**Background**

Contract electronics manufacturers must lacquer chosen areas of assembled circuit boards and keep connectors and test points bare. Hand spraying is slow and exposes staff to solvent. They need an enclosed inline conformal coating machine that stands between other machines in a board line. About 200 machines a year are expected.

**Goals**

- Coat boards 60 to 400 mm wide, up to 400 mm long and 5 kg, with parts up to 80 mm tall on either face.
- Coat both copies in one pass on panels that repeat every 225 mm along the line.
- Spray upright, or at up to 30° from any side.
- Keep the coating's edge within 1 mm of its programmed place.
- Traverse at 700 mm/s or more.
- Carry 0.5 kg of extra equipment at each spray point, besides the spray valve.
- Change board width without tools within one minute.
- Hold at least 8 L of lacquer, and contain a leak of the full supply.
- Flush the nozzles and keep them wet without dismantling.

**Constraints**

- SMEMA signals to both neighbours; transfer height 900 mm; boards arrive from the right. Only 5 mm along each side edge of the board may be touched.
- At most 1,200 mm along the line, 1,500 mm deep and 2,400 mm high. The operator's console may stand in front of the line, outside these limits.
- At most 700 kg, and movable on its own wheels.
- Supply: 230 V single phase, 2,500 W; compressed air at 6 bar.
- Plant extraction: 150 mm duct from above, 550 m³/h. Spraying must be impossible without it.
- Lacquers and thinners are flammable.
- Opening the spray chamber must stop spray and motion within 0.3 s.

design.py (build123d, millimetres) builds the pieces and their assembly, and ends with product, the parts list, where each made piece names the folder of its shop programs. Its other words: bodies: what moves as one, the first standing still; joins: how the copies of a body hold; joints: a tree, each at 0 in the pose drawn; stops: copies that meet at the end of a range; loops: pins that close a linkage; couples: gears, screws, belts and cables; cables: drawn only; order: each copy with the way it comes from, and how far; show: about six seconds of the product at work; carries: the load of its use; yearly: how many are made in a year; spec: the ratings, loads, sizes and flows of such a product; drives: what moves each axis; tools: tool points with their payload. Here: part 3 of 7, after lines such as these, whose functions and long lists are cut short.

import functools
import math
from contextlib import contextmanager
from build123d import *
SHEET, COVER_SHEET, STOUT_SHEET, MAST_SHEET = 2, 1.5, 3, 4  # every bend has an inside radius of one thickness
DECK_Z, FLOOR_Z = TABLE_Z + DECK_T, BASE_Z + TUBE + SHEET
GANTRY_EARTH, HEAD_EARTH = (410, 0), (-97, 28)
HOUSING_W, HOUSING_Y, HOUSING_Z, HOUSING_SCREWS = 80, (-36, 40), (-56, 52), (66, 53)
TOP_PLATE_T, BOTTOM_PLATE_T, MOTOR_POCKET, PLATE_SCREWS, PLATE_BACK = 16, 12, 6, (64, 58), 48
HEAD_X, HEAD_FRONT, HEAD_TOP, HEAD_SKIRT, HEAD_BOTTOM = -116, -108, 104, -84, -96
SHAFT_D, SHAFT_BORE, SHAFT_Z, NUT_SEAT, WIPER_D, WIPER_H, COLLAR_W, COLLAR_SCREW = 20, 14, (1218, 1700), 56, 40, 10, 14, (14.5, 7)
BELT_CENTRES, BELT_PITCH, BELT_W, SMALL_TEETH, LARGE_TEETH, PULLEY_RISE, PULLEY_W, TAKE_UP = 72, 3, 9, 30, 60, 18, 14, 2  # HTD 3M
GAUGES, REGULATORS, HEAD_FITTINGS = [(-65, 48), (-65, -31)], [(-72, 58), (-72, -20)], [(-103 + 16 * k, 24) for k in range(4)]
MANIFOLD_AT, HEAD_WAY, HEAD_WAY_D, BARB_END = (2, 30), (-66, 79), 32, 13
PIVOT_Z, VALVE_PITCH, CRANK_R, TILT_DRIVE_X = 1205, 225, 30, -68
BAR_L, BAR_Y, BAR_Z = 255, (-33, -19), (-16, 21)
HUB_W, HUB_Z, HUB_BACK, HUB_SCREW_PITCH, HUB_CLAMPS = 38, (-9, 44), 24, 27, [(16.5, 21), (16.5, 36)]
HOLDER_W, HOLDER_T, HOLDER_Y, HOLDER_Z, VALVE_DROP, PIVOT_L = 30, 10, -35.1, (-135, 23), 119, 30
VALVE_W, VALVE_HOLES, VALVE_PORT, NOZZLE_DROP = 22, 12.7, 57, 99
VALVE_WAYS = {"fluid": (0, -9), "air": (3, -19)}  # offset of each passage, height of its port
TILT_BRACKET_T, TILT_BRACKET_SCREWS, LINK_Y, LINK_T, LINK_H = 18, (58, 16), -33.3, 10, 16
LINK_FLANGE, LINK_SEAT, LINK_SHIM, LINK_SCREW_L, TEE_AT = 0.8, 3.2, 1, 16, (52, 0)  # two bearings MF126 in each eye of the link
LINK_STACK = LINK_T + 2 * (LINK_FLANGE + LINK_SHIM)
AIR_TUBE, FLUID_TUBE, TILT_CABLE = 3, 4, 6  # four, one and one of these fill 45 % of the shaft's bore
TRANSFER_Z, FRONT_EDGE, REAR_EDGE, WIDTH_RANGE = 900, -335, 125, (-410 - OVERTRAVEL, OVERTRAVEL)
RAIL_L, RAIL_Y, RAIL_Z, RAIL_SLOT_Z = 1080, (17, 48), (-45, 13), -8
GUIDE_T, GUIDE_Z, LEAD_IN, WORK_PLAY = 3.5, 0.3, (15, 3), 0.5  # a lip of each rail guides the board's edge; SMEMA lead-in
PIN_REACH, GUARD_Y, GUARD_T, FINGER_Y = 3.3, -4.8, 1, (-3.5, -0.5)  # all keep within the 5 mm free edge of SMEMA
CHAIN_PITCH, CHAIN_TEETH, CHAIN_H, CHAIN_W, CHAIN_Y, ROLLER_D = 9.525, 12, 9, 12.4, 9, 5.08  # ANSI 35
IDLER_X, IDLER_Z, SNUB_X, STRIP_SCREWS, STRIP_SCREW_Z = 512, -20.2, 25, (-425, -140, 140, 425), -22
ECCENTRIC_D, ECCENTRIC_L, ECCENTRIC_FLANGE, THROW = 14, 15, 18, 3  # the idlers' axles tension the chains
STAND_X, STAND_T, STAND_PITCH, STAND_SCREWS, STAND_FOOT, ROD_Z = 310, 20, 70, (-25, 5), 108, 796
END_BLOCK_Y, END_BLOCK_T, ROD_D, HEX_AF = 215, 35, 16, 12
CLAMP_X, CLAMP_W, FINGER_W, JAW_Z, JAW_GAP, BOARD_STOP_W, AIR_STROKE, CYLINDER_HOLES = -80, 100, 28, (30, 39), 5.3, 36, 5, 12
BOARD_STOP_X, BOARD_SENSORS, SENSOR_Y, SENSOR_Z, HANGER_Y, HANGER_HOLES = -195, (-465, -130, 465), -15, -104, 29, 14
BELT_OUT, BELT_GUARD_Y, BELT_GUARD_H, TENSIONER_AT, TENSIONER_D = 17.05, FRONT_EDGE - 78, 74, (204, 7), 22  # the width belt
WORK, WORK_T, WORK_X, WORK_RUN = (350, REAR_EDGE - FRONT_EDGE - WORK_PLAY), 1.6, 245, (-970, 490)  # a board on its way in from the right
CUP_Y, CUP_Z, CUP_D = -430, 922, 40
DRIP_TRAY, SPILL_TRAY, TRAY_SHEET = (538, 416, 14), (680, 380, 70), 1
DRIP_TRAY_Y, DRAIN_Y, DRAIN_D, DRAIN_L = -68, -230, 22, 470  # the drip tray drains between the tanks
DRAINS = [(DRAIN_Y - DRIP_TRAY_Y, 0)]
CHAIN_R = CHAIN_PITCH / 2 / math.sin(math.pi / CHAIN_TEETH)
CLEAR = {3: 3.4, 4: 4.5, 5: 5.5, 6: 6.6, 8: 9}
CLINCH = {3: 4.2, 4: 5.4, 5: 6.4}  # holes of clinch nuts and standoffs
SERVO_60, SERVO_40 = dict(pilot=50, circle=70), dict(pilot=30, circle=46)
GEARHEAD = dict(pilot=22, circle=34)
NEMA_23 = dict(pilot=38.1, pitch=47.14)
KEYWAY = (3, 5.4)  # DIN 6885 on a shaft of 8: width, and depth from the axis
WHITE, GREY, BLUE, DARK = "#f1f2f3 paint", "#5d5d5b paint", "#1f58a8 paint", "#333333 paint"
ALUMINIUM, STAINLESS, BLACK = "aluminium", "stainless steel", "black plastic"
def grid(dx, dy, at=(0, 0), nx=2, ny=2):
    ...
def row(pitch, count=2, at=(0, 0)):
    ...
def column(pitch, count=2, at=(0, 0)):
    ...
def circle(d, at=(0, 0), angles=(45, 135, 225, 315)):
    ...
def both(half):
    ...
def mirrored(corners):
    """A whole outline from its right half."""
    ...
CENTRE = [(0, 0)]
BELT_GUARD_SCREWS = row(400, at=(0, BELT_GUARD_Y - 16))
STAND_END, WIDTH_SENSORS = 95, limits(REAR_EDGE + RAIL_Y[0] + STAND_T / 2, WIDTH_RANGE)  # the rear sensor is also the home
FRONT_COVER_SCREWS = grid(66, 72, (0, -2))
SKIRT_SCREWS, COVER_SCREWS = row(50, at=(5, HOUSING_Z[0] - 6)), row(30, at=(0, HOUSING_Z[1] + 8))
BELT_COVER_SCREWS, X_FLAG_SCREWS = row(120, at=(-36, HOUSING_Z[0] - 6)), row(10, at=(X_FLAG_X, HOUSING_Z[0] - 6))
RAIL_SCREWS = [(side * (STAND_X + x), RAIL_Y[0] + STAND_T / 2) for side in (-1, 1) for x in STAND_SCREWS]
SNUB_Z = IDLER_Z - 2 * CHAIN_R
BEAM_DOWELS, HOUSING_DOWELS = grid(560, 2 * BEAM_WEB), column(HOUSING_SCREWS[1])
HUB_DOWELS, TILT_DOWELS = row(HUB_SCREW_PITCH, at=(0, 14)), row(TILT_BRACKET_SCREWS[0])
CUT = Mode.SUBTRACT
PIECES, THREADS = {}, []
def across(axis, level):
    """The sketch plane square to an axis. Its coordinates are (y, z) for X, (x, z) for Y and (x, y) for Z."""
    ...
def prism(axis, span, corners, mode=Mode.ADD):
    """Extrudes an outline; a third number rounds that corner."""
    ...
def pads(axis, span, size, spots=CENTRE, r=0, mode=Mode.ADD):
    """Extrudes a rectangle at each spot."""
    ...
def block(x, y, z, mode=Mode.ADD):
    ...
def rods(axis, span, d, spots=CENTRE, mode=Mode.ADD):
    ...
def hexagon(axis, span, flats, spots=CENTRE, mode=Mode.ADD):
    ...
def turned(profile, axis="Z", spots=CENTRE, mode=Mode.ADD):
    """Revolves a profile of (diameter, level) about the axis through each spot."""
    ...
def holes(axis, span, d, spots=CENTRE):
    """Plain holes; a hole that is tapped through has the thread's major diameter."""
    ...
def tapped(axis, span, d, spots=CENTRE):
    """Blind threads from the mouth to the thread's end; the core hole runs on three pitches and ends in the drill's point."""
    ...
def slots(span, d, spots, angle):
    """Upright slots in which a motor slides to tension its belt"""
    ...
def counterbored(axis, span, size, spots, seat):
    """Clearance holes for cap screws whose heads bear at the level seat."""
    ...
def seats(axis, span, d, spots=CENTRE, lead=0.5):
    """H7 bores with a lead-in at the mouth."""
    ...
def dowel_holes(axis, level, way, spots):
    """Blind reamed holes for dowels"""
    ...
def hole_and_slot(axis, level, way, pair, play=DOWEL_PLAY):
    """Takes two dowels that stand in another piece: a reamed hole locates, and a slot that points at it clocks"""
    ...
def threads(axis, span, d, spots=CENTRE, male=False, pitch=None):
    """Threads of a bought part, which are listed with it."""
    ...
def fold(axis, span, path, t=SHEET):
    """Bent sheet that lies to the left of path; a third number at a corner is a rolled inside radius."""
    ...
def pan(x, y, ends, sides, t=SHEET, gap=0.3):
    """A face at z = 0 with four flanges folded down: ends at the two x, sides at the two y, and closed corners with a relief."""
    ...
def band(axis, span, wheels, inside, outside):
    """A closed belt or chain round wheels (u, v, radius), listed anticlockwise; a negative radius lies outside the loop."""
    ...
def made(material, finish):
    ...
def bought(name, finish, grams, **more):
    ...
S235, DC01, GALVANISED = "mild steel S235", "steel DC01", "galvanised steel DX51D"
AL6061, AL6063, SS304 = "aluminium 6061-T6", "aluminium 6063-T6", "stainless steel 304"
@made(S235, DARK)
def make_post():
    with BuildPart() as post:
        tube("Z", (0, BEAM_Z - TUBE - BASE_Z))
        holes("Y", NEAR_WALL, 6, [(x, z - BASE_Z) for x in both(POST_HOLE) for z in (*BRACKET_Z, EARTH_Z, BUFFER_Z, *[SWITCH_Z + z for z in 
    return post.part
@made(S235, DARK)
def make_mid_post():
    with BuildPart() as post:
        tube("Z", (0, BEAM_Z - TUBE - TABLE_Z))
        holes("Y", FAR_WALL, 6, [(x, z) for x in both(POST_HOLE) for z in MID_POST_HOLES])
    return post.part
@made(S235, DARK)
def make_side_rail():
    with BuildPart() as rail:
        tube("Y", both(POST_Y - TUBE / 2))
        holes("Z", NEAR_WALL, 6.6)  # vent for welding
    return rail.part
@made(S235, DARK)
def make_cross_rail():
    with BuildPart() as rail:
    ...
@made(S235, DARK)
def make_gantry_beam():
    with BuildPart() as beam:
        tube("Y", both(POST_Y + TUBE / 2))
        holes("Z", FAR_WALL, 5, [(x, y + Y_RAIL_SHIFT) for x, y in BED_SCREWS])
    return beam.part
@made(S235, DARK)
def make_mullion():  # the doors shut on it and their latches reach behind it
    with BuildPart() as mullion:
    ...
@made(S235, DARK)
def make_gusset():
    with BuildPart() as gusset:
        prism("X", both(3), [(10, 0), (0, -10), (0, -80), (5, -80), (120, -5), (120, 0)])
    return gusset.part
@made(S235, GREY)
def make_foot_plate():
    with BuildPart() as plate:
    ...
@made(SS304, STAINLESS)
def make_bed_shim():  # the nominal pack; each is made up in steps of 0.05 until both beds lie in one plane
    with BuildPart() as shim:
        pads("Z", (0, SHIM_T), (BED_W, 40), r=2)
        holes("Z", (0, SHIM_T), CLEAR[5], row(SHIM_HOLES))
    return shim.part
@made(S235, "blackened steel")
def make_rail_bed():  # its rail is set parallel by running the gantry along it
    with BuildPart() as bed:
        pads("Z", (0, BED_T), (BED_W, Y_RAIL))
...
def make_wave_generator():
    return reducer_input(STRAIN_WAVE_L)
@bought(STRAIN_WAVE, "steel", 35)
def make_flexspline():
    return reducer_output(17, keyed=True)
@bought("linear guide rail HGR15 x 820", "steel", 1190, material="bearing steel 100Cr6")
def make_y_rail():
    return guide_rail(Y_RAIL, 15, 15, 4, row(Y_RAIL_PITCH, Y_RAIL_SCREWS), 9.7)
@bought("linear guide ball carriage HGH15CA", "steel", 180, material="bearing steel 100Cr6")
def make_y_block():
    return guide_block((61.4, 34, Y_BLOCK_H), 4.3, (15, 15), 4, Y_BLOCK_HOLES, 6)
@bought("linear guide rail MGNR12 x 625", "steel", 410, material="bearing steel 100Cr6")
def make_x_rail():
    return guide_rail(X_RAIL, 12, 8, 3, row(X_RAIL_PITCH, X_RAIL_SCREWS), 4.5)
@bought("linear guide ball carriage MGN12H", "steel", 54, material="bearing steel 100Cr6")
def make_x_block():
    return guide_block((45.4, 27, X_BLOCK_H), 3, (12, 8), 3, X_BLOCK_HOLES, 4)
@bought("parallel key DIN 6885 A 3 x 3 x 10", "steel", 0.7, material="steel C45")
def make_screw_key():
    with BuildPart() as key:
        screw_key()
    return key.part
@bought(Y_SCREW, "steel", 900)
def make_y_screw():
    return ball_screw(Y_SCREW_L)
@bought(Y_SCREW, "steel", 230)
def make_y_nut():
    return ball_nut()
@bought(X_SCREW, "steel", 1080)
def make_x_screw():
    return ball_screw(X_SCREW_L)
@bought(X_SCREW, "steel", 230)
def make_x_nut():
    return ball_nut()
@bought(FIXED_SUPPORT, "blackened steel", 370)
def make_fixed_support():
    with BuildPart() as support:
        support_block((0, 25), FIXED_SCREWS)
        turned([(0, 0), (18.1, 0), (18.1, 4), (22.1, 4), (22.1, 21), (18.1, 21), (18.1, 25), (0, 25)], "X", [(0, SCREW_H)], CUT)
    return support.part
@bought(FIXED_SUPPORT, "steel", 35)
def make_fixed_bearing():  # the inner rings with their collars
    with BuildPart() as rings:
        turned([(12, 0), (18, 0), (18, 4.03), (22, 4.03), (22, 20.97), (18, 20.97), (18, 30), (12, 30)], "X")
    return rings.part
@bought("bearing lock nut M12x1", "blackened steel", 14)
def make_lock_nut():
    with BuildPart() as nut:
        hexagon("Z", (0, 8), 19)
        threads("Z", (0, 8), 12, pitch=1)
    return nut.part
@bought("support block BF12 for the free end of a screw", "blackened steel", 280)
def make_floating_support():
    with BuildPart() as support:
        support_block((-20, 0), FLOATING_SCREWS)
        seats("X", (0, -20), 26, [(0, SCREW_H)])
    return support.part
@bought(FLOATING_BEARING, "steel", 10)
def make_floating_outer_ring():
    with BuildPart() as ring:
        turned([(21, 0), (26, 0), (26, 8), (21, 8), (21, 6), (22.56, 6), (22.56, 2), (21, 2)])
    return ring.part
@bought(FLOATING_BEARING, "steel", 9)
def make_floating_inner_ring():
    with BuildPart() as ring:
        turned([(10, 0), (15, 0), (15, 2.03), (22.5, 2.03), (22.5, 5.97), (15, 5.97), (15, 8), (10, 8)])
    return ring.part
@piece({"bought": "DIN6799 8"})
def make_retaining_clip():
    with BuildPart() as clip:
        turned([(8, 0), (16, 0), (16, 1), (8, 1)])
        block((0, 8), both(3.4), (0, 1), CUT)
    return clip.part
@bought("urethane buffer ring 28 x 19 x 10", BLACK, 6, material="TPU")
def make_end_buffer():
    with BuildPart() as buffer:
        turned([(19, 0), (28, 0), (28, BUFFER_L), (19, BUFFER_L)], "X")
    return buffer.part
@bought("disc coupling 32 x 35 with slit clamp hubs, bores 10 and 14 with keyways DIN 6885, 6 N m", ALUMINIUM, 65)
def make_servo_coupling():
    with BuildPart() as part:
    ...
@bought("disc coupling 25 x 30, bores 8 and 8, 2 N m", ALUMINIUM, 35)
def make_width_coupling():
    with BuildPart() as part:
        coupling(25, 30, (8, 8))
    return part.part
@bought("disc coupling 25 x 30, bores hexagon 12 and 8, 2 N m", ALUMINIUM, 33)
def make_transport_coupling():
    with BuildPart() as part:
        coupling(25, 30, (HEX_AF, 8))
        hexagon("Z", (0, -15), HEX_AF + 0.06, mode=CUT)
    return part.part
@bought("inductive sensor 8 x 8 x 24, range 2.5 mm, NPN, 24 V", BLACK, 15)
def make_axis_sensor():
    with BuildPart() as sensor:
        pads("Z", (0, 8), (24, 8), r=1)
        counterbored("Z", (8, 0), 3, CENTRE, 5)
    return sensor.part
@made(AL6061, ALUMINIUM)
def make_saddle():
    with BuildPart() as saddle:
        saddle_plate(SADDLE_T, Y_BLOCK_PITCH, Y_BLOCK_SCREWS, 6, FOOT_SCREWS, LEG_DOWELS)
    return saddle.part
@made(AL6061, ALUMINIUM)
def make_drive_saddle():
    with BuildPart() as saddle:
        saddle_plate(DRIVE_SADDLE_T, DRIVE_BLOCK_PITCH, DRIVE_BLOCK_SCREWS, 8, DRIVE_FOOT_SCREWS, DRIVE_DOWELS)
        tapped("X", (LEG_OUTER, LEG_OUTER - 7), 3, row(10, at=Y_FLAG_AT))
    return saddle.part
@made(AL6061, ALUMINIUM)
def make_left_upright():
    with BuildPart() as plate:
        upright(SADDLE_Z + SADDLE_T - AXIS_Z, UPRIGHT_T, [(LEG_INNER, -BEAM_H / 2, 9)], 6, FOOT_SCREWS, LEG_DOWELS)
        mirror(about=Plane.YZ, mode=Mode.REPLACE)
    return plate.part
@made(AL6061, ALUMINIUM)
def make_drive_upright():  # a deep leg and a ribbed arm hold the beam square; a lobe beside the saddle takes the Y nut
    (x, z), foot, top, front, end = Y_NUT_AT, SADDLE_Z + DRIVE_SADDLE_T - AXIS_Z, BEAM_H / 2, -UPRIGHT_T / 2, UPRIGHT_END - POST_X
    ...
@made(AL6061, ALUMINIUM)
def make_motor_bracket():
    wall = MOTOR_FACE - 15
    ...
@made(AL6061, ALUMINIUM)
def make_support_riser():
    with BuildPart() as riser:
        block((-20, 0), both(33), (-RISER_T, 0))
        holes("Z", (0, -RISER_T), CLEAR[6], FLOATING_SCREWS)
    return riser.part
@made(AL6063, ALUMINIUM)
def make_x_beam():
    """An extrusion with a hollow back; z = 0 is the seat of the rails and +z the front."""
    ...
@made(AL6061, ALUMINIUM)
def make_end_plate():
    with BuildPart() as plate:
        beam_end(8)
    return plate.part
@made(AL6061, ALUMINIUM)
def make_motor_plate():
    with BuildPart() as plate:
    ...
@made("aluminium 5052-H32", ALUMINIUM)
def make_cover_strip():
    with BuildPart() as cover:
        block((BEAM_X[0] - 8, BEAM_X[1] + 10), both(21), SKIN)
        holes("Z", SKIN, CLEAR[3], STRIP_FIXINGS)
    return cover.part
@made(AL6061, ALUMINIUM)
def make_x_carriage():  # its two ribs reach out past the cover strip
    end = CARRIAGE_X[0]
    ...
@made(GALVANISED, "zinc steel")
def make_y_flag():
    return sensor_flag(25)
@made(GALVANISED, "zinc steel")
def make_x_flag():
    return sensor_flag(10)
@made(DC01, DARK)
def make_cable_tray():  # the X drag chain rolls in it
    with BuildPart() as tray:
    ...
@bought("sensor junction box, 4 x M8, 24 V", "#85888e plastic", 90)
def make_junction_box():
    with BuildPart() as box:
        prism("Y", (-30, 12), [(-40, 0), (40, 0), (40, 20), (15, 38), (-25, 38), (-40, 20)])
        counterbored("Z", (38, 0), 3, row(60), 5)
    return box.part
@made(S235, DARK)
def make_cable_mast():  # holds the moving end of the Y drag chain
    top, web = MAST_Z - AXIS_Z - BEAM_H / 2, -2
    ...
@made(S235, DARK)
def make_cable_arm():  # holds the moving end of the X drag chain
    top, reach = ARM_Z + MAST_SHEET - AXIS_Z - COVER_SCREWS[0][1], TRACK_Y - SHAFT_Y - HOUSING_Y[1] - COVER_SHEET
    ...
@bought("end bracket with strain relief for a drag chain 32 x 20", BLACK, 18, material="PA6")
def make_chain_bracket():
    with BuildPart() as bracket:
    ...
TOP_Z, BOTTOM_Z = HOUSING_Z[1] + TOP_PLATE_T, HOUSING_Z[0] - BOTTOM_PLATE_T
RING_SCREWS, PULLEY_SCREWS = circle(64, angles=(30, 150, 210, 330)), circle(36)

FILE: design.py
LIFT_MOTOR_AT, TURN_MOTOR_AT = (0, -BELT_CENTRES), (-BELT_CENTRES, 0)


@made(AL6061, "#8d8d8b paint")
def make_head_housing():
    bottom, top = HOUSING_Z
    with BuildPart() as housing:
        block(both(HOUSING_W / 2), HOUSING_Y, HOUSING_Z)
        seats("Z", (top, bottom), NUT_SEAT)  # one bore lines up both nuts
        holes("Y", (HOUSING_Y[0], -20), 24)  # for greasing
        counterbored("Y", HOUSING_Y, 5, grid(*HOUSING_SCREWS), HOUSING_Y[1] - 60)
        tapped("Z", (top, top - 11), 5, grid(*PLATE_SCREWS))
        tapped("Z", (bottom, bottom + 11), 5, grid(*PLATE_SCREWS))
        tapped("Y", (HOUSING_Y[0], HOUSING_Y[0] + 7), 3, FRONT_COVER_SCREWS)
        hole_and_slot("Y", HOUSING_Y[1], -1, HOUSING_DOWELS)
    return housing.part


@made("aluminium 5052-H32", ALUMINIUM)
def make_housing_cover():
    with BuildPart() as cover:
        block(both(HOUSING_W / 2), (0, -SHEET), HOUSING_Z)
        holes("Y", (0, -SHEET), CLEAR[3], FRONT_COVER_SCREWS)
    return cover.part


@made(AL6061, ALUMINIUM)
def make_top_plate():
    through, under = (TOP_Z, HOUSING_Z[1]), HOUSING_Z[1]
    with BuildPart() as plate:
        block(both(HOUSING_W / 2), (HEAD_FRONT + 2, HOUSING_Y[1]), through)
        seats("Z", through, NUT_SEAT)
        holes("Z", through, 4, RING_SCREWS)
        counterbored("Z", through, 5, grid(*PLATE_SCREWS), under + 10)
        pads("Z", (under, under + MOTOR_POCKET), (61, 61 + TAKE_UP), [LIFT_MOTOR_AT], 4.5, CUT)
        slots(through, SERVO_60["pilot"] + 0.2, [LIFT_MOTOR_AT], 90)
        slots(through, CLEAR[5], circle(SERVO_60["circle"], LIFT_MOTOR_AT), 90)
        tapped("Y", (HOUSING_Y[1], HOUSING_Y[1] - 8), 4, COVER_SCREWS)
    return plate.part


@made(AL6061, ALUMINIUM)
def make_bottom_plate():
    through, left = (BOTTOM_Z, HOUSING_Z[0]), HEAD_X + COVER_SHEET
    with BuildPart() as plate:
        block((left, HOUSING_W / 2), (HOUSING_Y[0] - SHEET, PLATE_BACK), through)
        seats("Z", through, NUT_SEAT)
        holes("Z", through, 4, RING_SCREWS)
        counterbored("Z", through, 5, grid(*PLATE_SCREWS), HOUSING_Z[0] - 6)
        pads("Z", (BOTTOM_Z, HOUSING_Z[0] - 5), (34 + TAKE_UP, 34), [TURN_MOTOR_AT], 4.5, CUT)
        slots(through, GEARHEAD["pilot"] + 0.2, [TURN_MOTOR_AT], 0)
        slots(through, CLEAR[4], circle(GEARHEAD["circle"], TURN_MOTOR_AT), 0)
        holes("Z", through, 6, [HEAD_EARTH])
        tapped("X", (left, left + 8), 3, SKIRT_SCREWS)
        tapped("Y", (PLATE_BACK, PLATE_BACK - 8), 3, BELT_COVER_SCREWS + X_FLAG_SCREWS)
    return plate.part


@made(DC01, "#6a6a68 paint")
def make_head_cover():  # z = 0 is its top
    t, right = COVER_SHEET, HOUSING_W / 2
    skirt, rim, back = HEAD_TOP - HEAD_SKIRT, HEAD_TOP - TOP_Z - 0.5, HOUSING_Y[1] + COVER_SHEET

    def below_top(spots):
        return [(u, z - HEAD_TOP) for u, z in spots]
    with BuildPart() as cover:
        pan((HEAD_X, right), (HEAD_FRONT, back), (skirt, rim), (skirt, rim + 15), t)
        prism("Y", (HEAD_FRONT, HEAD_FRONT + t), [(-right, -skirt), (right, -skirt), (right, -rim), (-right, -rim, 1)], CUT)
        holes("Z", (0, -t), WIPER_D + 2)
        holes("Z", (0, -t), 5.2, HEAD_FITTINGS)
        pads("Y", (HEAD_FRONT, HEAD_FRONT + t), (27.2, 27.2), below_top(GAUGES), mode=CUT)
        holes("X", (HEAD_X, HEAD_X + t), 22.3, below_top(REGULATORS))
        holes("X", (HEAD_X, HEAD_X + t), CLEAR[3], below_top(SKIRT_SCREWS + column(60, at=MANIFOLD_AT)))
        holes("Y", (back, back - t), CLEAR[4], below_top(COVER_SCREWS))
        holes("Y", (back, back - t), HEAD_WAY_D, below_top([HEAD_WAY]))
    return cover.part


@made(DC01, GREY)
def make_belt_cover():  # drawn bottom up
    t, rim, back = COVER_SHEET, BOTTOM_Z - HEAD_BOTTOM - 0.5, PLATE_BACK + COVER_SHEET
    with BuildPart() as cover:
        pan((-HOUSING_W / 2, -HEAD_X - 3), (HOUSING_Y[0] - 3, back), (rim, rim), (rim, rim + BOTTOM_PLATE_T), t)
        holes("Z", (0, -t), WIPER_D + 2)
        holes("Y", (back, back - t), CLEAR[3], [(-x, HEAD_BOTTOM - z) for x, z in BELT_COVER_SCREWS + X_FLAG_SCREWS])
    return cover.part


SPLINE = "ball screw spline shaft 20 x 20, hollow, with rotary nut and its support bearing"
SPLINE_NUT = "rotary ball spline nut 20 with its support bearing"


@bought(SPLINE, "chrome", 560, material="hardened shaft steel")
def make_spline_shaft():
    length = SHAFT_Z[1] - SHAFT_Z[0]
    with BuildPart() as shaft:
        end = [(SHAFT_BORE, 0.5), (SHAFT_BORE + 1, 0), (SHAFT_D - 1, 0), (SHAFT_D, 0.5)]
        turned(end + [(d, length - z) for d, z in end[::-1]])
        holes("Z", (0, length), 3, circle(SHAFT_D + 0.6))
    return shaft.part


@bought(SPLINE, "steel", 260)
def make_nut_ring():  # the outer ring of a nut's support bearing
    with BuildPart() as ring:
        turned([(43.6, 6), (72, 6), (72, 0), (NUT_SEAT - 0.03, 0), (NUT_SEAT - 0.03, -20.5), (NUT_SEAT - 1, -21), (43.6, -21), (43.6, -16), (49.1, -16), (49.1, -2), (43.6, -2)])
        holes("Z", (0, 6), CLEAR[4], RING_SCREWS)
    return ring.part

PIECES["Spline nut ring"] = {**PIECES["Nut ring"], "bought": SPLINE_NUT}


def rotary_nut():
    turned([(SHAFT_D + 0.08, 13), (27, 13), (27.96, 12.5), (27.96, 11), (43.5, 11), (43.5, -2.03), (49, -2.03), (49, -15.97), (43.5, -15.97), (43.5, -37), (SHAFT_D + 0.08, -37)])
    threads("Z", (11, 2), 4, PULLEY_SCREWS)


@bought(SPLINE, "steel", 380)
def make_screw_nut():
    with BuildPart() as nut:
        rotary_nut()
    return nut.part


@bought(SPLINE_NUT, "steel", 380)
def make_spline_nut():
    with BuildPart() as nut:
        rotary_nut()
        rods("Z", (-37, 11), 2.9, circle(SHAFT_D + 0.6))  # the rows of balls
    return nut.part


def pulley_radius(teeth):
    return teeth * BELT_PITCH / 2 / math.pi - 0.38


def pulley_teeth(teeth, span):
    with BuildSketch(across("Z", span[0])) as sketch:
        Circle(pulley_radius(teeth))
        with PolarLocations(pulley_radius(teeth) - 0.3, teeth):
            Circle(0.9, mode=CUT)
    extrude(sketch.sketch, span[1] - span[0])


def small_pulley(bore, key=0):
    """About the belt's middle; the hub lies toward -z, with its set screw toward +y."""
    with BuildPart() as pulley:
        pulley_teeth(SMALL_TEETH, both(5.5))
        rods("Z", (5.5, 7), 32)
        turned([(0, -5.5), (32, -5.5), (32, -7), (22, -7), (22, -16), (0, -16)])
        holes("Z", (7, -16), bore)
        if key:
            block(both(key / 2), (0, bore / 2 + 0.45 * key), (7, -16), CUT)  # DIN 6885
        threads("Y", (11, bore / 2 - 1), 4, [(0, -11.5)])
    return pulley.part


@bought("timing pulley HTD 3M, 30 teeth, bore 8", ALUMINIUM, 28)
def make_small_pulley():
    return small_pulley(8)


@bought("timing pulley HTD 3M, 30 teeth, bore 11 with keyway", ALUMINIUM, 25)
def make_lift_pulley():
    return small_pulley(11, key=4)


@bought("timing pulley HTD 3M, 60 teeth, bore 28, four holes on 36", ALUMINIUM, 62)
def make_nut_pulley():
    half = PULLEY_W / 2
    with BuildPart() as pulley:
        pulley_teeth(LARGE_TEETH, both(half))
        turned([(0, -half), (28, -half), (28, -4.5), (23, -4.5), (23, half), (0, half)], mode=CUT)
        counterbored("Z", (half, -half), 4, PULLEY_SCREWS, 2)
    return pulley.part


@bought("timing belt HTD 282-3M-9", "black rubber", 7, material="rubber CR")
def make_head_belt():
    with BuildPart() as belt:
        band("Z", both(BELT_W / 2), [(0, 0, pulley_radius(LARGE_TEETH)), (BELT_CENTRES, 0, pulley_radius(SMALL_TEETH))], 0, 1.3)
    return belt.part


def shaft_wiper(cover):
    """It stands on a nut's pulley, so that the nut's bearing takes the collar's blow, and reaches out through the cover."""
    top = cover + WIPER_H - PULLEY_RISE - PULLEY_W / 2
    with BuildPart() as wiper:
        turned([(SHAFT_D + 0.4, 0), (WIPER_D, 0), (WIPER_D, top - 1), (WIPER_D - 2, top), (SHAFT_D + 0.4, top)])
    return wiper.part


@bought("urethane wiper and buffer ring 40 x 20 x 21", "#3a3a3a plastic", 23, material="TPU")
def make_upper_wiper():
    return shaft_wiper(HEAD_TOP - TOP_Z)


@bought("urethane wiper and buffer ring 40 x 20 x 13", "#3a3a3a plastic", 14, material="TPU")
def make_lower_wiper():
    return shaft_wiper(BOTTOM_Z - HEAD_BOTTOM)


def collar_ring(bore, d, width):
    turned([(bore, 0), (d - 1, 0), (d, 0.5), (d, width - 0.5), (d - 1, width), (bore, width)])


@bought("slit clamp collar 20 x 38 x 14", ALUMINIUM, 27)
def make_stop_collar():
    with BuildPart() as collar:
        collar_ring(SHAFT_D, 38, COLLAR_W)
        block(both(0.75), (0, 19), (0, COLLAR_W), CUT)
        counterbored("X", (19, 0), 4, [COLLAR_SCREW], 4)
        threads("X", (-0.75, -11), 4, [COLLAR_SCREW])
    return collar.part


@bought("push-on end bush for 20 mm conduit, with a rounded bore of 14", BLACK, 4, material="PA6")
def make_shaft_cap():  # the lines bend over it
    with BuildPart() as cap:
        turned([(SHAFT_BORE, 0), (SHAFT_D - 0.08, 0), (SHAFT_D - 0.08, -9.5), (SHAFT_D + 1, -10), (26, -10), (26, 6), (SHAFT_BORE, 6)])
        fillet(cap.edges().filter_by(GeomType.CIRCLE).group_by(Axis.Z)[-1].sort_by(SortBy.RADIUS)[0], 5)
    return cap.part


@bought("digital pressure switch 30 x 30, 24 V, snap-in", "#c4c4c2 plastic", 40, material="ABS")
def make_pressure_gauge():
    with BuildPart() as gauge:
        pads("Z", (0, 3), (31, 31), r=1)
        pads("Z", (0, -24), (27, 27))
        prism("Y", both(5), mirrored([(14.1, -COVER_SHEET - 0.05), (13.5, -7)]))  # barbs
        pads("Z", (0, -20), (1.5, 27), row(23), mode=CUT)
    return gauge.part


@bought("miniature air regulator 0.05 to 0.7 MPa, panel mount, locking knob", "#b4b4b2 plastic", 70)
def make_regulator():  # z = 0 is the back of its panel
    with BuildPart() as regulator:
        pads("Z", (0, -28), (28, 28), r=3)
        threads("Z", (0, 8), 22, male=True, pitch=1)
        turned([(0, 8), (20, 8), (20, 22), (17, 24), (0, 24)])
    return regulator.part


@bought("solenoid manifold, four 5/2 valves, 24 V 0.4 W each", "#d8d8d4 plastic", 210)
def make_valve_manifold():
    with BuildPart() as manifold:
        pads("Z", (0, 9), (56, 70), r=2)
        pads("Z", (9, 19), (56, 10), column(12, 4))
        threads("Z", (0, 8), 3, column(60))
    return manifold.part


def push_in_fitting(thread):
    hexagon("Z", (0, 6), 8)
    rods("Z", (6, 18), 7.5)
    threads("Z", (0, -thread), 5, male=True)
    turned([(0, 18), (AIR_TUBE, 18), (AIR_TUBE, 7), (2, 7), (2, -BARB_END), (0, -BARB_END)], mode=CUT)


@bought("push-in fitting M5, straight, for 3 mm tube", "chrome", 4)
def make_straight_fitting():
    with BuildPart() as fitting:
        push_in_fitting(4.5)
    return fitting.part


@bought("bulkhead fitting M5, barb to push-in for 3 mm tube", "chrome", 5)
def make_bulkhead_fitting():
    with BuildPart() as fitting:
        turned([(0, -6), (3, -6), (3, -10), (3.8, -10), (2.6, -BARB_END), (0, -BARB_END)])
        push_in_fitting(6)
    return fitting.part


def elbow_fitting(size):
    """Its mouth points to +y."""
    with BuildPart() as fitting:
        hexagon("Z", (0, 3), 8)
        pads("Z", (3, 11), (8, 14), [(0, 2)], 2)
        threads("Z", (0, -4), 5, male=True)
        holes("Z", (-4, 8), 2)
        holes("Y", (9, -1.5), size, [(0, 7)])
    return fitting.part


@bought("push-in fitting M5, swivel elbow, for 3 mm tube", "chrome", 5)
def make_elbow_fitting():
    return elbow_fitting(AIR_TUBE)


@bought("stainless fitting M5, elbow with PTFE seal, for 4 mm tube", STAINLESS, 5)
def make_fluid_elbow():
    return elbow_fitting(FLUID_TUBE)


TEE_PORTS, TEE_DROP = row(12, 3, (0, 6)), 20


@bought("stainless branch union for 4 mm tube, one inlet and two outlets, with fixing hole", STAINLESS, 45)
def make_fluid_tee():  # it anchors the fluid hose to the tool
    with BuildPart() as tee:
        pads("Y", (0, 12), (36, 18), [(0, -4)], 2)
        hexagon("Z", (-13, -TEE_DROP), 9, TEE_PORTS)
        holes("Z", (-8, -TEE_DROP), FLUID_TUBE, TEE_PORTS)
        holes("X", both(12), 3, [(6, -9)])
        counterbored("Y", (12, 0), 4, CENTRE, 9)
    return tee.part


# ================================================================ tool
PIVOTS = row(VALVE_PITCH)


@made(AL6061, "#8f8c82 paint")
def make_tool_hub():
    half, shoulder = HUB_W / 2, SHAFT_Z[0] - PIVOT_Z
    with BuildPart() as hub:
        block(both(half), (BAR_Y[1], HUB_BACK), HUB_Z)
        seats("Z", (HUB_Z[1], shoulder), SHAFT_D)
        holes("Z", HUB_Z, SHAFT_BORE)  # way for the hoses
        seats("Z", (HUB_Z[0], HUB_Z[0] + 10), SHAFT_BORE + 2)
        block(both(1), (0, HUB_BACK), HUB_Z, CUT)  # clamp slit
        counterbored("X", (half, 1), 5, HUB_CLAMPS, half - 6)
        holes("X", (-1, -half), 5, HUB_CLAMPS)
        tapped("Y", (BAR_Y[1], BAR_Y[1] + 9), 5, row(HUB_SCREW_PITCH))
        hole_and_slot("Y", BAR_Y[1], 1, HUB_DOWELS)
    return hub.part


@bought("flanged cable bush 14 x 16 x 12 with a rounded mouth", BLACK, 2, material="PA6")
def make_hub_bush():
    with BuildPart() as bush:
        turned([(SHAFT_BORE, 4), (24, 4), (24, 0), (SHAFT_BORE + 2.08, 0), (SHAFT_BORE + 2.08, -7.5), (SHAFT_BORE + 1.2, -8), (SHAFT_BORE, -8)])
        fillet(bush.edges().filter_by(GeomType.CIRCLE).group_by(Axis.Z)[-1].sort_by(SortBy.RADIUS)[0], 4)
    return bush.part


@made(AL6061, "#8f8c82 paint")
def make_crossbar():
    front, back = BAR_Y
    with BuildPart() as bar:
        block(both(BAR_L / 2), BAR_Y, BAR_Z)
        block(both(BAR_L / 2), (front, front + 2), (10.5, 14), CUT)
        seats("Y", BAR_Y, 16, PIVOTS)  # bearings F688
        counterbored("Y", BAR_Y, 5, row(HUB_SCREW_PITCH), back - 8)
        tapped("Y", (back, back - 8), 4, grid(*TILT_BRACKET_SCREWS, (TILT_DRIVE_X, 0)) + [TEE_AT])
        dowel_holes("Y", back, -1, HUB_DOWELS + [(TILT_DRIVE_X + x, z) for x, z in TILT_DOWELS])
    return bar.part

@made(AL6061, ALUMINIUM)
def make_tilt_bracket():  # bridges the crank
    with BuildPart() as bracket:
        pads("Z", (0, TILT_BRACKET_T), (68, 36), r=2)
        block(both(24), both(18), (0, 10), CUT)
        seats("Z", (TILT_BRACKET_T, 10), GEARHEAD["pilot"])
        counterbored("Z", (10, TILT_BRACKET_T), 4, GEARHEAD_SCREWS, 14.5)
        holes("Z", (0, TILT_BRACKET_T), CLEAR[4], grid(*TILT_BRACKET_SCREWS))
        hole_and_slot("Z", 0, 1, TILT_DOWELS)
    return bracket.part


@made("aluminium 7075-T6", ALUMINIUM)
def make_tilt_crank():
    boss = HOLDER_Y + LINK_STACK - BAR_Y[1] - 1
    with BuildPart() as crank:
        prism("Y", (0, 8), mirrored([(7, -CRANK_R - 7, 6), (11, 11, 9)]))
        rods("Y", (0, boss), 11, [(0, -CRANK_R)])
        seats("Y", (8, 0), 8)
        block(both(KEYWAY[0] / 2), (0, 8), (0, KEYWAY[1]), CUT)
        holes("Y", (8, boss), 5, [(0, -CRANK_R)])
        holes("Y", (boss, boss + 3), 6, [(0, -CRANK_R)])
        holes("Z", (11, 0), 4, [(0, 4)])
    return crank.part


LINK_PINS = [*PIVOTS, (TILT_DRIVE_X, 0)]


@made(AL6061, ALUMINIUM)
def make_tie_link():
    with BuildPart() as link:
        with BuildSketch(Plane.XZ):
            SlotCenterToCenter(VALVE_PITCH, LINK_H)
        extrude(amount=-LINK_T)
        seats("Y", (0, LINK_T), 11.99, LINK_PINS, 0.3)  # a light press on the bearings
    return link.part


HOLDER_PORT = (8, -HOLDER_T / 2)


def valve_holder():
    """The right holder about its pivot, with its back at y = 0. The valve's air passes from its top to its outer side."""
    half, (foot, top) = HOLDER_W / 2, HOLDER_Z
    block(both(half), (-HOLDER_T, 0), (foot, top))
    block(both(half), (-26, 0), (9, top))
    seats("Y", (0, -HOLDER_T), 8, lead=0.3)
    holes("Y", (0, -HOLDER_T), 5, [(0, -CRANK_R)])
    holes("Y", (0, -3), 6, [(0, -CRANK_R)])
    holes("Y", (0, -HOLDER_T), 4, row(VALVE_HOLES, at=(0, -VALVE_DROP)))
    tapped("Z", (top, top - 5.5), 5, [HOLDER_PORT])
    tapped("X", (half, half - 5), 5, [(HOLDER_PORT[1], 0)])
    holes("Z", (top, 0), 2, [HOLDER_PORT])


@made(AL6061, ALUMINIUM)
def make_right_holder():
    with BuildPart() as holder:
        valve_holder()
    return holder.part


@made(AL6061, ALUMINIUM)
def make_left_holder():
    with BuildPart() as holder:
        valve_holder()
        mirror(about=Plane.YZ, mode=Mode.REPLACE)
    return holder.part


@bought("shim ring 8 x 10 x 1", "steel", 0.2)
def make_pivot_shim():
    with BuildPart() as shim:
        turned([(8.1, 0), (10, 0), (10, 1), (8.1, 1)])
    return shim.part


@made("stainless steel 303", STAINLESS)
def make_bearing_spacer():  # between the inner rings, where it is lapped to preload the pair
    with BuildPart() as spacer:
        turned([(8.2, 0), (10.4, 0), (10.4, 6.2), (8.2, 6.2)])
    return spacer.part


PIVOT_BEARING = "flanged ball bearing F688-2RS, 8 x 16 x 5"


@bought(PIVOT_BEARING, "steel", 3)
def make_pivot_outer_ring():  # z = 0 is the flange's seat
    with BuildPart() as ring:
        turned([(10.7, 1.1), (18, 1.1), (18, 0), (16, 0), (16, -3.9), (10.7, -3.9), (10.7, -2.4), (13.06, -2.4), (13.06, -0.4), (10.7, -0.4)])
    return ring.part


@bought(PIVOT_BEARING, "steel", 2)
def make_pivot_inner_ring():
    with BuildPart() as ring:
        turned([(8, 1.1), (10.6, 1.1), (10.6, -0.43), (13, -0.43), (13, -2.37), (10.6, -2.37), (10.6, -3.9), (8, -3.9)])
    return ring.part


def flanged_bush(bore, d, length, flange_d, flange):
    """z = 0 is the flange's seat. It is sold oversize, to press into an H7 bore."""
    with BuildPart() as bush:
        turned([(bore + 0.05, flange), (flange_d, flange), (flange_d, 0), (d + 0.04, 0), (d + 0.04, 0.3 - length), (d - 0.6, -length), (bore + 0.05, -length)])
    return bush.part


LINK_BEARING = "flanged ball bearing MF126-2RS, 6 x 12 x 4, preloaded in pairs"


@bought(LINK_BEARING, "steel", 1.2)
def make_link_outer_ring():  # z = 0 is the flange's seat
    with BuildPart() as ring:
        turned([(8.2, LINK_FLANGE), (13.6, LINK_FLANGE), (13.6, 0), (12, 0), (12, -LINK_SEAT), (8.2, -LINK_SEAT), (8.2, -2), (9.66, -2), (9.66, -0.4), (8.2, -0.4)])
    return ring.part


@bought(LINK_BEARING, "steel", 0.7)
def make_link_inner_ring():
    with BuildPart() as ring:
        turned([(6, LINK_FLANGE), (8, LINK_FLANGE), (8, -0.43), (9.6, -0.43), (9.6, -1.97), (8, -1.97), (8, -LINK_SEAT), (6, -LINK_SEAT)])
    return ring.part


@bought("shim ring 6 x 8 x 1", "steel", 0.2)
def make_link_shim():
    with BuildPart() as shim:
        turned([(6.1, 0), (8, 0), (8, LINK_SHIM), (6.1, LINK_SHIM)])
    return shim.part


LINK_SPACER_L = LINK_T - 2 * LINK_SEAT


@made("stainless steel 303", STAINLESS)
def make_link_spacer():  # lapped at assembly to 0.01 under the gap between the inner rings, so that the screw preloads the pair
    with BuildPart() as spacer:
        turned([(6.1, 0), (8, 0), (8, LINK_SPACER_L), (6.1, LINK_SPACER_L)])
    return spacer.part


@bought("slit clip bearing 6 x 8 for 2 mm sheet", BLACK, 0.3, material="acetal (POM)")
def make_door_bush():
    with BuildPart() as bush:
        turned([(6.05, 1), (12, 1), (12, 0), (7.9, 0), (7.9, -SHEET - 0.1), (8.8, -SHEET - 0.1), (7.5, -5), (6.05, -5)])
        block(both(1.3), (0, 6), (1, -5), CUT)
    return bush.part


VALVE = "air-operated spray valve 22 mm square with extended nozzle"


@bought(VALVE, "#4d6488 paint", 150, material=SS304)
def make_valve_body():  # the fluid section, about its mounting holes
    with BuildPart() as body:
        pads("Z", (-25, 14), (VALVE_W, VALVE_W), r=1)
        rods("Z", (14, 32), 6, row(15))
        rods("Z", (14, 32), 3)
        hexagon("Z", (14, 20), 7)
        turned([(0, -25), (20, -25), (20, -35), (9, -37), (9, 3 - NOZZLE_DROP), (4, -NOZZLE_DROP), (0, -NOZZLE_DROP)])
        holes("Y", both(VALVE_W / 2), 4.3, row(VALVE_HOLES))
        for x, level in VALVE_WAYS.values():
            threads("X", (VALVE_W / 2, VALVE_W / 2 - 5), 5, [(0, level)])
            holes("X", (VALVE_W / 2, x - 1), 4, [(0, level)])
            holes("Z", (level, -NOZZLE_DROP), 1.5, [(x, 0)])
    return body.part


@bought(VALVE, "#8a6a1c paint", 55, material=AL6061)
def make_valve_cylinder():
    with BuildPart() as cylinder:
        pads("Z", (32, 76), (VALVE_W, VALVE_W), r=1)
        threads("X", (VALVE_W / 2, VALVE_W / 2 - 6), 5, [(0, VALVE_PORT)])
    return cylinder.part


@bought(VALVE, "#6f7f98 paint", 20, material=SS304)
def make_valve_adjuster():
    with BuildPart() as adjuster:
        hexagon("Z", (76, 82), 14)
        turned([(0, 82), (11, 82), (11, 98), (14, 102), (14, 118), (9, 121), (9, 126), (0, 126)])
    return adjuster.part


# ================================================================ conveyor; y counts outward from the board's edge and z from the transfer height
STRIP_Y, STRIP_HOLES, STANDOFF_D = (GUARD_Y + GUARD_T, RAIL_Y[0]), [(x, STRIP_SCREW_Z) for x in STRIP_SCREWS], 7.1


@made(AL6063, ALUMINIUM)
def make_conveyor_rail():
    (inner, outer), (bottom, top), slot, length = RAIL_Y, RAIL_Z, RAIL_SLOT_Z, both(RAIL_L / 2)
    with BuildPart() as rail:
        prism("X", length, [(inner, bottom, 1), (outer, bottom, 3), (outer, top, 3), (0, top, 2), (0, GUIDE_Z), (GUIDE_T, GUIDE_Z), (GUIDE_T, 5, 0.5), (inner, 5, 0.5)])
        prism("X", length, [(inner + 7, bottom + 6, 1), (outer - 4, bottom + 6, 2), (outer - 4, slot - 10, 1), (outer - 11, slot - 10, 1), (outer - 11, top - 9, 2), (inner + 7, top - 9, 1)], CUT)
        pads("X", length, (4.5, 11), [(outer - 4.25, slot)], 0.5, CUT)  # slot for M4 nuts
        pads("X", length, (4, 6), [(outer - 1, slot)], mode=CUT)
        pads("X", length, (6, 5), [(outer - 12, bottom)], 0.5, CUT)
        counterbored("Z", (top, bottom), 5, RAIL_SCREWS, top - 5)
        holes("Y", (inner, inner + 7), 5, row(2 * IDLER_X, at=(0, IDLER_Z - THROW)))
        holes("Y", RAIL_Y, CLEAR[4], STRIP_HOLES)
        holes("Z", (bottom, bottom + 6), 4, [s for x in BOARD_SENSORS for s in row(HANGER_HOLES, at=(-x, HANGER_Y))])
        for end in length:
            prism("Z", (0, top), [(end, 0), (end, LEAD_IN[1]), (end - math.copysign(LEAD_IN[0], end), 0)], CUT)
    return rail.part


@made("acetal (POM)", BLACK)
def make_wear_strip():  # the upper run of the chain slides on it, astride a ridge
    top, length = IDLER_Z + CHAIN_R - CHAIN_H / 2 - 0.1, both(IDLER_X - 28)
    with BuildPart() as wear:
        block(length, STRIP_Y, (top - 25, top))
        pads("X", length, (4.4, 3.6), [(CHAIN_Y, top)])
        holes("Y", STRIP_Y, STANDOFF_D + 0.2, STRIP_HOLES)
    return wear.part


@made(SS304, STAINLESS)
def make_rear_guard():  # flush standoffs hold it, so that no head stands under the board
    through = (0, GUARD_T)
    with BuildPart() as guard:
        pads("Y", through, (RAIL_L - 6, 45), [(0, -28.5)], 6)
        holes("Y", through, STANDOFF_D, STRIP_HOLES)
        pads("Y", through, (16, 11), row(2 * IDLER_X, at=(0, IDLER_Z)), 4, CUT)  # for the keys of the eccentrics
    return guard.part

PIECES["Front guard"] = {**PIECES["Rear guard"]}
CHAIN = "stainless roller chain ANSI 35 with extended pins, 236 links with a connecting link"


def pin_chain():
    wheels = [(IDLER_X, IDLER_Z, CHAIN_R), (-IDLER_X, IDLER_Z, CHAIN_R), (-STAND_X - STAND_PITCH, ROD_Z - TRANSFER_Z, CHAIN_R), (-STAND_X - SNUB_X, SNUB_Z, -CHAIN_R)]
    for side in (-1, 1):
        band("Y", (CHAIN_Y + side * 2.4, CHAIN_Y + side * 5), wheels, -CHAIN_H / 2, CHAIN_H / 2)
    rods("Y", (-PIN_REACH, CHAIN_Y + CHAIN_W / 2), 3.6, row(CHAIN_PITCH, 103, (0, IDLER_Z + CHAIN_R)) + row(CHAIN_PITCH, 83, (10 * CHAIN_PITCH, IDLER_Z - CHAIN_R)))


@bought(CHAIN, STAINLESS, 800)
def make_rear_chain():
    with BuildPart() as chain:
        pin_chain()
    return chain.part


@bought(CHAIN + ", front", STAINLESS, 800)
def make_front_chain():
    with BuildPart() as chain:
        pin_chain()
        mirror(about=Plane.XZ, mode=Mode.REPLACE)
    return chain.part


SPROCKET_D, SPROCKET_T, SPROCKET_HUB = 40, 4.3, 2 * CHAIN_R - CHAIN_H
CHAIN_OUT = RAIL_Y[0] - CHAIN_Y  # the pins' heads run 1.8 clear of rail and stands
SLEEVE_CLIP, SLEEVE_END = CHAIN_OUT + STAND_T + 1.7, CHAIN_OUT + STAND_T + 6


def sprocket_teeth():
    with BuildSketch(across("Z", -SPROCKET_T / 2)) as sketch:
        Circle(SPROCKET_D / 2)
        with PolarLocations(CHAIN_R, CHAIN_TEETH):
            Circle(ROLLER_D / 2 + 0.06, mode=CUT)
            Polygon((-1.3, -2.25), (4, -5.3), (4, 5.3), (-1.3, 2.25), align=None, mode=CUT)
    extrude(sketch.sketch, SPROCKET_T)


@bought("idler sprocket ANSI 35, 12 teeth, with plain bearing, bore 14", STAINLESS, 52)
def make_idler_sprocket():
    with BuildPart() as idler:
        sprocket_teeth()
        rods("Z", (0.1 - CHAIN_OUT, 11.9 - CHAIN_OUT), SPROCKET_HUB)
        holes("Z", both(CHAIN_OUT), ECCENTRIC_D)
    return idler.part


@made("stainless steel 303", STAINLESS)
def make_eccentric():  # a pin key turns it about its screw
    journal, shoulder = ECCENTRIC_D - 0.06, ECCENTRIC_L - 2.8
    with BuildPart() as axle:
        turned([(0, 0), (journal - 0.6, 0), (journal, 0.3), (journal, shoulder), (ECCENTRIC_FLANGE, shoulder), (ECCENTRIC_FLANGE, ECCENTRIC_L), (0, ECCENTRIC_L)])
        holes("Z", (0, ECCENTRIC_L), CLEAR[5], [(0, -THROW)])
        holes("Z", (0, ECCENTRIC_L), 3, [(0, 3.5)])
    return axle.part


@made("stainless steel 303", STAINLESS)
def make_drive_sprocket():  # its sleeve turns in the stand and slides on the hexagon shaft
    with BuildPart() as sprocket:
        sprocket_teeth()
        turned([(0, -5.9), (SPROCKET_HUB, -5.9), (SPROCKET_HUB, CHAIN_OUT - 0.2), (19.98, CHAIN_OUT - 0.2), (19.98, SLEEVE_CLIP), (19, SLEEVE_CLIP),
                (19, SLEEVE_CLIP + 1.3), (19.98, SLEEVE_CLIP + 1.3), (19.98, SLEEVE_END - 0.5), (19, SLEEVE_END), (0, SLEEVE_END)])
        hexagon("Z", (-6, SLEEVE_END), HEX_AF + 0.15, mode=CUT)
    return sprocket.part


@bought("circlip DIN 471, 20 x 1.2", "blackened steel", 2, material="spring steel")
def make_circlip():
    with BuildPart() as clip:
        turned([(19, 0), (25, 0), (25, 1.2), (19, 1.2)])
        block(both(1.5), (0, 15), (0, 1.2), CUT)
    return clip.part


@bought("flanged plain bush 20 x 23 x 21.5", "bronze", 20, material="sintered bronze")
def make_sprocket_bush():
    return flanged_bush(20, 23, STAND_T, 30, 1.5)


@bought("flanged plain bush 8 x 10 x 10", "bronze", 3, material="sintered bronze")
def make_screw_bush():
    return flanged_bush(8, 10, 9, 15, 1)


SHAFT_END = END_BLOCK_Y + 12  # where the hexagon shaft and the width screws end
STAND_FACES, DECK_DROP = both(STAND_T / 2), DECK_Z - ROD_Z


@made("stainless steel 303", STAINLESS)
def make_hexagon_shaft():
    with BuildPart() as shaft:
        hexagon("Z", (0, -610), HEX_AF)
    return shaft.part


def stand(foot):
    """About the guide rod, with the drive sprocket toward +x and the width screw toward -x."""
    top = TRANSFER_Z + RAIL_Z[0] - ROD_Z
    prism("Y", STAND_FACES, mirrored([*foot, (STAND_END, 25, 8), (40, 25, 9), (40, top)]))
    seats("Y", STAND_FACES, 23, [(STAND_PITCH, 0)])
    holes("Y", STAND_FACES, 5, [(SNUB_X, TRANSFER_Z + SNUB_Z - THROW - ROD_Z)])
    tapped("Z", (top, top - 13), 5, [(x, 0) for x in STAND_SCREWS])


def stand_foot(body):
    return [(STAND_FOOT + 9, DECK_DROP), (STAND_FOOT + 9, DECK_DROP + 15), (body, DECK_DROP + 15, 4.5)]


@made(AL6061, ALUMINIUM)
def make_front_stand():
    with BuildPart() as plate:
        stand(stand_foot(STAND_END))
        seats("Y", STAND_FACES, ROD_D)
        seats("Y", STAND_FACES, 10, [(-STAND_PITCH, 0)])
        holes("Z", (DECK_DROP, DECK_DROP + 15), CLEAR[6], row(2 * STAND_FOOT))
    return plate.part


@made(AL6061, ALUMINIUM)
def make_sliding_stand():
    with BuildPart() as plate:
        stand([(STAND_END, -22, 8)])
        seats("Y", STAND_FACES, 28)
        seats("Y", STAND_FACES, 18, [(-STAND_PITCH, 0)])
        holes("Y", STAND_FACES, 4, row(38) + row(28, at=(-STAND_PITCH, 0)))
        tapped("X", (STAND_END, STAND_END - 7), 3, row(10))  # sensor flag
    return plate.part


@made(AL6061, ALUMINIUM)
def make_end_block():
    """About the guide rod, with the stepper toward -x; y = 0 is its front."""
    back, motor = END_BLOCK_T, (-STAND_PITCH, 0)
    with BuildPart() as end:
        block(both(STAND_FOOT + 9), (0, back), (DECK_DROP, 30))
        seats("Y", (back, 0), NEMA_23["pilot"], [motor])
        tapped("Y", (back, back - 8), 4, grid(NEMA_23["pitch"], NEMA_23["pitch"], motor))
        seats("Y", (back, 0), ROD_D)
        seats("Y", (back, 0), 10, [(STAND_PITCH, 0)])
        holes("Z", (30, 0), 5, [(0, 10)])
        holes("Z", (30, 0), 7, [(-STAND_PITCH, 22)])  # for the key of the coupling
        counterbored("Z", (30, DECK_DROP), 6, row(2 * STAND_FOOT, at=(0, back / 2)), DECK_DROP + 40)
    return end.part


@bought("hardened and ground shaft 16 h6 x 610", "chrome", 960, material="hardened shaft steel")
def make_guide_rod():
    with BuildPart() as rod:
        rods("Z", (0, 610), ROD_D - 0.01)
        chamfer(rod.edges().filter_by(GeomType.CIRCLE), 0.8)
    return rod.part


@bought("flanged linear ball bushing LMH16UU", "steel", 110)
def make_ball_bushing():
    with BuildPart() as bushing:
        pads("Z", (0, 6), (48, 32), r=10)
        rods("Z", (0, -31), 27.98)
        holes("Z", (6, -31), ROD_D + 0.05)
        holes("Z", (0, 6), CLEAR[4], row(38))
    return bushing.part


@bought("shaft collar 16 x 28 x 12", "blackened steel", 36)
def make_rod_collar():
    with BuildPart() as collar:
        collar_ring(ROD_D, 28, 12)
        threads("Y", (14, ROD_D / 2 - 1), 5, [(0, 6)])
    return collar.part


WIDTH_SCREW, WIDTH_LEAD = "lead screw Tr12 x 3 with turned ends and flanged bronze nut", 3
WIDTH_SHOULDER = FRONT_EDGE - RAIL_Y[0] + 1.05


@bought(WIDTH_SCREW, "steel", 450)
def make_width_screw():  # from the shoulder at the front stand
    end = SHAFT_END - WIDTH_SHOULDER
    with BuildPart() as screw:
        turned([(0, -42), (8, -42), (8, 0), (12, 0), (12, end - 20), (8, end - 20), (8, end - 0.5), (7, end), (0, end)])
        threads("Z", (-42, -56), 8, male=True)
        pads("Y", (3.5, 4), (8, 6), [(0, -26.6), (0, end - 8)], mode=CUT)  # flats for the set screws
    return screw.part


@bought(WIDTH_SCREW, "bronze", 55)
def make_width_nut():
    with BuildPart() as nut:
        pads("Z", (0, 6), (38, 22), r=8)
        rods("Z", (0, -20), 17.96)
        holes("Z", (6, -20), 12.1)
        holes("Z", (0, 6), CLEAR[4], row(28))
    return nut.part


@bought("timing belt HTD 1056-3M-9", "black rubber", 26, material="rubber CR")
def make_width_belt():  # it goes on with 6 mm to spare, which the tensioner takes up
    wheels = [(x, 0, pulley_radius(SMALL_TEETH)) for x in both(STAND_X - STAND_PITCH)] + [(*TENSIONER_AT, -TENSIONER_D / 2 - 1.3)]
    with BuildPart() as belt:
        band("Z", both(BELT_W / 2), wheels, 0, 1.3)
    return belt.part


TENSIONER = "belt idler roller 22 x 12 with ball bearings, on a stand-off axle with M6 thread"


@bought(TENSIONER, "steel", 22)
def make_tensioner_axle():
    with BuildPart() as axle:
        hexagon("Z", (0, 14), 14)
        turned([(0, 14), (12, 14), (12, 15.95), (8, 15.95), (8, 28.05), (12, 28.05), (12, 30), (0, 30)])
        threads("Z", (0, 11), 6)
    return axle.part


@bought(TENSIONER, ALUMINIUM, 14)
def make_tensioner_roller():
    with BuildPart() as roller:
        turned([(8.05, 16), (TENSIONER_D, 16), (TENSIONER_D, 28), (8.05, 28)])
    return roller.part


@made(SS304, STAINLESS)
def make_belt_guard():  # the tensioner slides in its slot
    web = BELT_GUARD_Y
    with BuildPart() as guard:
        fold("X", both(STAND_X - STAND_PITCH + 25), [(web + 39, BELT_GUARD_H), (web, BELT_GUARD_H), (web, SHEET), (web - 28, SHEET)])
        holes("Z", (0, SHEET), CLEAR[6], BELT_GUARD_SCREWS)
        pads("Y", (web, web + SHEET), (CLEAR[6], 27), [(TENSIONER_AT[0], 13 - DECK_DROP)], 3.2, CUT)
    return guard.part


AIR_CYLINDER = "twin-rod air cylinder, bore 10, stroke 5, spring return"


@bought(AIR_CYLINDER, ALUMINIUM, 65)
def make_air_cylinder():  # about its mounting holes
    with BuildPart() as cylinder:
        block(both(25), (0, 15), (-25, 20))
        counterbored("Y", (15, 0), 4, row(CYLINDER_HOLES), 10)
        turned([(0, 20), (6.1, 20), (6.1, 0), (10.1, 0), (10.1, -6 - AIR_STROKE), (0, -6 - AIR_STROKE)], spots=row(35, at=(0, 7.5)), mode=CUT)
    return cylinder.part


@bought(AIR_CYLINDER, "steel", 35)
def make_air_piston():
    with BuildPart() as piston:
        block(both(25), (1, 14), (20 + AIR_STROKE, 38))
        turned([(0, 26), (6, 26), (6, 0), (10, 0), (10, -6), (0, -6)], spots=row(35, at=(0, 7.5)))
        threads("Z", (38, 28), 4, row(20, at=(0, 7.5)))
    return piston.part


@bought("slot nut M4, 10 x 10 x 4", "zinc steel", 3)
def make_slot_nut():
    with BuildPart() as nut:
        pads("Z", (0, -4), (10, 10), r=1)
        threads("Z", (0, -4), 4)
    return nut.part


def jaw(width, finger, spots):
    """A plate on an air piston that reaches over the rail, with fingers that come down on the board's free edge."""
    under, top = JAW_Z
    block(both(width / 2), (FINGER_Y[0], RAIL_Y[1] + 15), JAW_Z)
    for x, _ in spots:
        block((x - finger / 2, x + finger / 2), FINGER_Y, (under, JAW_GAP))
    counterbored("Z", (top, under), 4, row(20, at=(0, RAIL_Y[1] + 7.5)), under + 4)


@made(AL6061, "#777775 paint")
def make_clamp_jaw():  # its two fingers press the board's edge on the pins before the stroke ends
    notch = (JAW_Z[1], JAW_Z[1] - 6)
    with BuildPart() as clamp:
        jaw(CLAMP_W, FINGER_W, row(CLAMP_W - FINGER_W))
        pads("Z", notch, (4, 16), row(CLAMP_W - FINGER_W, at=(0, FINGER_Y[0])), 1.8, CUT)
        pads("Z", notch, (22, 4), [(0, 3)], 1.8, CUT)  # cut from above
    return clamp.part


@made("acetal (POM)", BLACK)
def make_board_stop():  # it comes down from above before the board's corner, to just over the pins
    with BuildPart() as stop:
        jaw(BOARD_STOP_W, BOARD_STOP_W, CENTRE)
    return stop.part


SENSOR_SCREWS = row(12, at=(0, 21))


@bought("flat photoelectric board sensor with background suppression, range 120 mm, NPN, 24 V", BLACK, 20)
def make_board_sensor():
    with BuildPart() as sensor:
        pads("Z", (0, 10), (20, 38), [(0, 7)], 1)
        pads("Z", (10, 9.5), (14, 8), r=3, mode=CUT)
        counterbored("Z", (10, 0), 3, SENSOR_SCREWS, 5)
    return sensor.part


@made(GALVANISED, "zinc steel")
def make_sensor_hanger():  # it holds a sensor below the 90 mm that stay free under the board
    under = RAIL_Z[0] - SHEET
    with BuildPart() as hanger:
        fold("X", both(13), [(SENSOR_Y - 12, SENSOR_Z - SHEET), (RAIL_Y[0] + SHEET, SENSOR_Z - SHEET), (RAIL_Y[0] + SHEET, under), (HANGER_Y + 14, under)])
        holes("Z", (under, RAIL_Z[0]), CLEAR[4], row(HANGER_HOLES, at=(0, HANGER_Y)))
        holes("Z", (SENSOR_Z, SENSOR_Z - SHEET), CLINCH[3], [(x, SENSOR_Y + y) for x, y in SENSOR_SCREWS])
    return hanger.part


@bought("assembled circuit board that is to be coated", "#1d5a35 plastic", 900, prop=True)
def make_workpiece():
    with BuildPart() as work:
        pads("Z", (0, WORK_T), WORK)
        pads("Z", (WORK_T, 4), (28, 28), grid(80, 100, nx=4, ny=4))
    return work.part


def trough(length, width, depth, drains=()):
    """The floor and the long sides of a tray."""
    with BuildPart() as tray:
        fold("X", both(length / 2), [(-width / 2, depth), (-width / 2, 0), (width / 2, 0), (width / 2, depth)], TRAY_SHEET)
        if drains:
            holes("Z", (0, TRAY_SHEET), DRAIN_D, drains)
    return tray.part


def trough_end(width, depth):
    with BuildPart() as end:
        prism("X", (0, TRAY_SHEET), mirrored([(width / 2, 0, 2 * TRAY_SHEET), (width / 2, depth)]))
    return end.part


@made(SS304, STAINLESS)
def make_drip_tray():
    return trough(*DRIP_TRAY, DRAINS)


@made(SS304, STAINLESS)
def make_drip_tray_end():
    return trough_end(*DRIP_TRAY[1:])


@made(SS304, STAINLESS)
def make_drain_spout():  # it leads from the drip tray's floor through the deck to just over the spill tray
    with BuildPart() as spout:
        rods("Z", (TRAY_SHEET, -DRAIN_L), DRAIN_D)
        holes("Z", (TRAY_SHEET, -DRAIN_L), DRAIN_D - 2 * TRAY_SHEET)
    return spout.part


@made(SS304, STAINLESS)
def make_cup_stand():
    height = CUP_Z - DECK_Z
    with BuildPart() as bracket:
        fold("X", both(VALVE_PITCH / 2 + 32), [(28, height), (-36, height), (-36, SHEET), (-70, SHEET)])
        holes("Z", (height, height - SHEET), CUP_D + 0.5, PIVOTS)
        holes("Z", (0, SHEET), CLEAR[6], row(200, at=(0, -55)))
    return bracket.part


@made("acetal (POM)", "white plastic")
def make_cup():  # the nozzles soak and purge in these
    with BuildPart() as cup:
        turned([(0, -30), (CUP_D - 2, -30), (CUP_D, -29), (CUP_D, 0), (CUP_D + 8, 0), (CUP_D + 8, 3), (CUP_D - 6, 3), (CUP_D - 6, -26), (0, -26)])
    return cup.part


# ================================================================ fluids
@made(SS304, STAINLESS)
def make_spill_tray():  # it holds 13.9 L round the tanks
    return trough(*SPILL_TRAY)


@made(SS304, STAINLESS)
def make_spill_tray_end():
    return trough_end(*SPILL_TRAY[1:])


def pressure_tank(d, height):
    with BuildPart() as tank:
        turned([(0, 0), (d - 16, 0), (d, 8), (d, height - 22), (d + 30, height - 22), (d + 30, height), (0, height)])
        turned([(0, 3), (d - 20, 3), (d - 5, 10), (d - 5, height - 10), (0, height - 10)], mode=CUT)
        rods("Z", (height, height + 24), 20, circle(d + 6))  # lid clamps
        rods("Z", (height, height + 20), 14, row(d / 2))  # air in, fluid out
        rods("Z", (height - 10, 12), 8, [(d / 4, 0)])  # dip tube
        holes("Z", (height + 20, 12), 4, row(d / 2))
        threads("Z", (height, height - 8), 6)  # earth screw
        threads("Z", (height, height - 10), SAFETY_PORT[0], [(0, -d / 4)], pitch=SAFETY_PORT[1])
    return tank.part


TANKS = {"Coating tank": (170, 230, 290), "Thinner tank": (-170, 130, 200)}  # x, diameter, height
TANK_Y = -300
SAFETY_PORT = (13.157, 1.337)  # G1/4: diameter and pitch
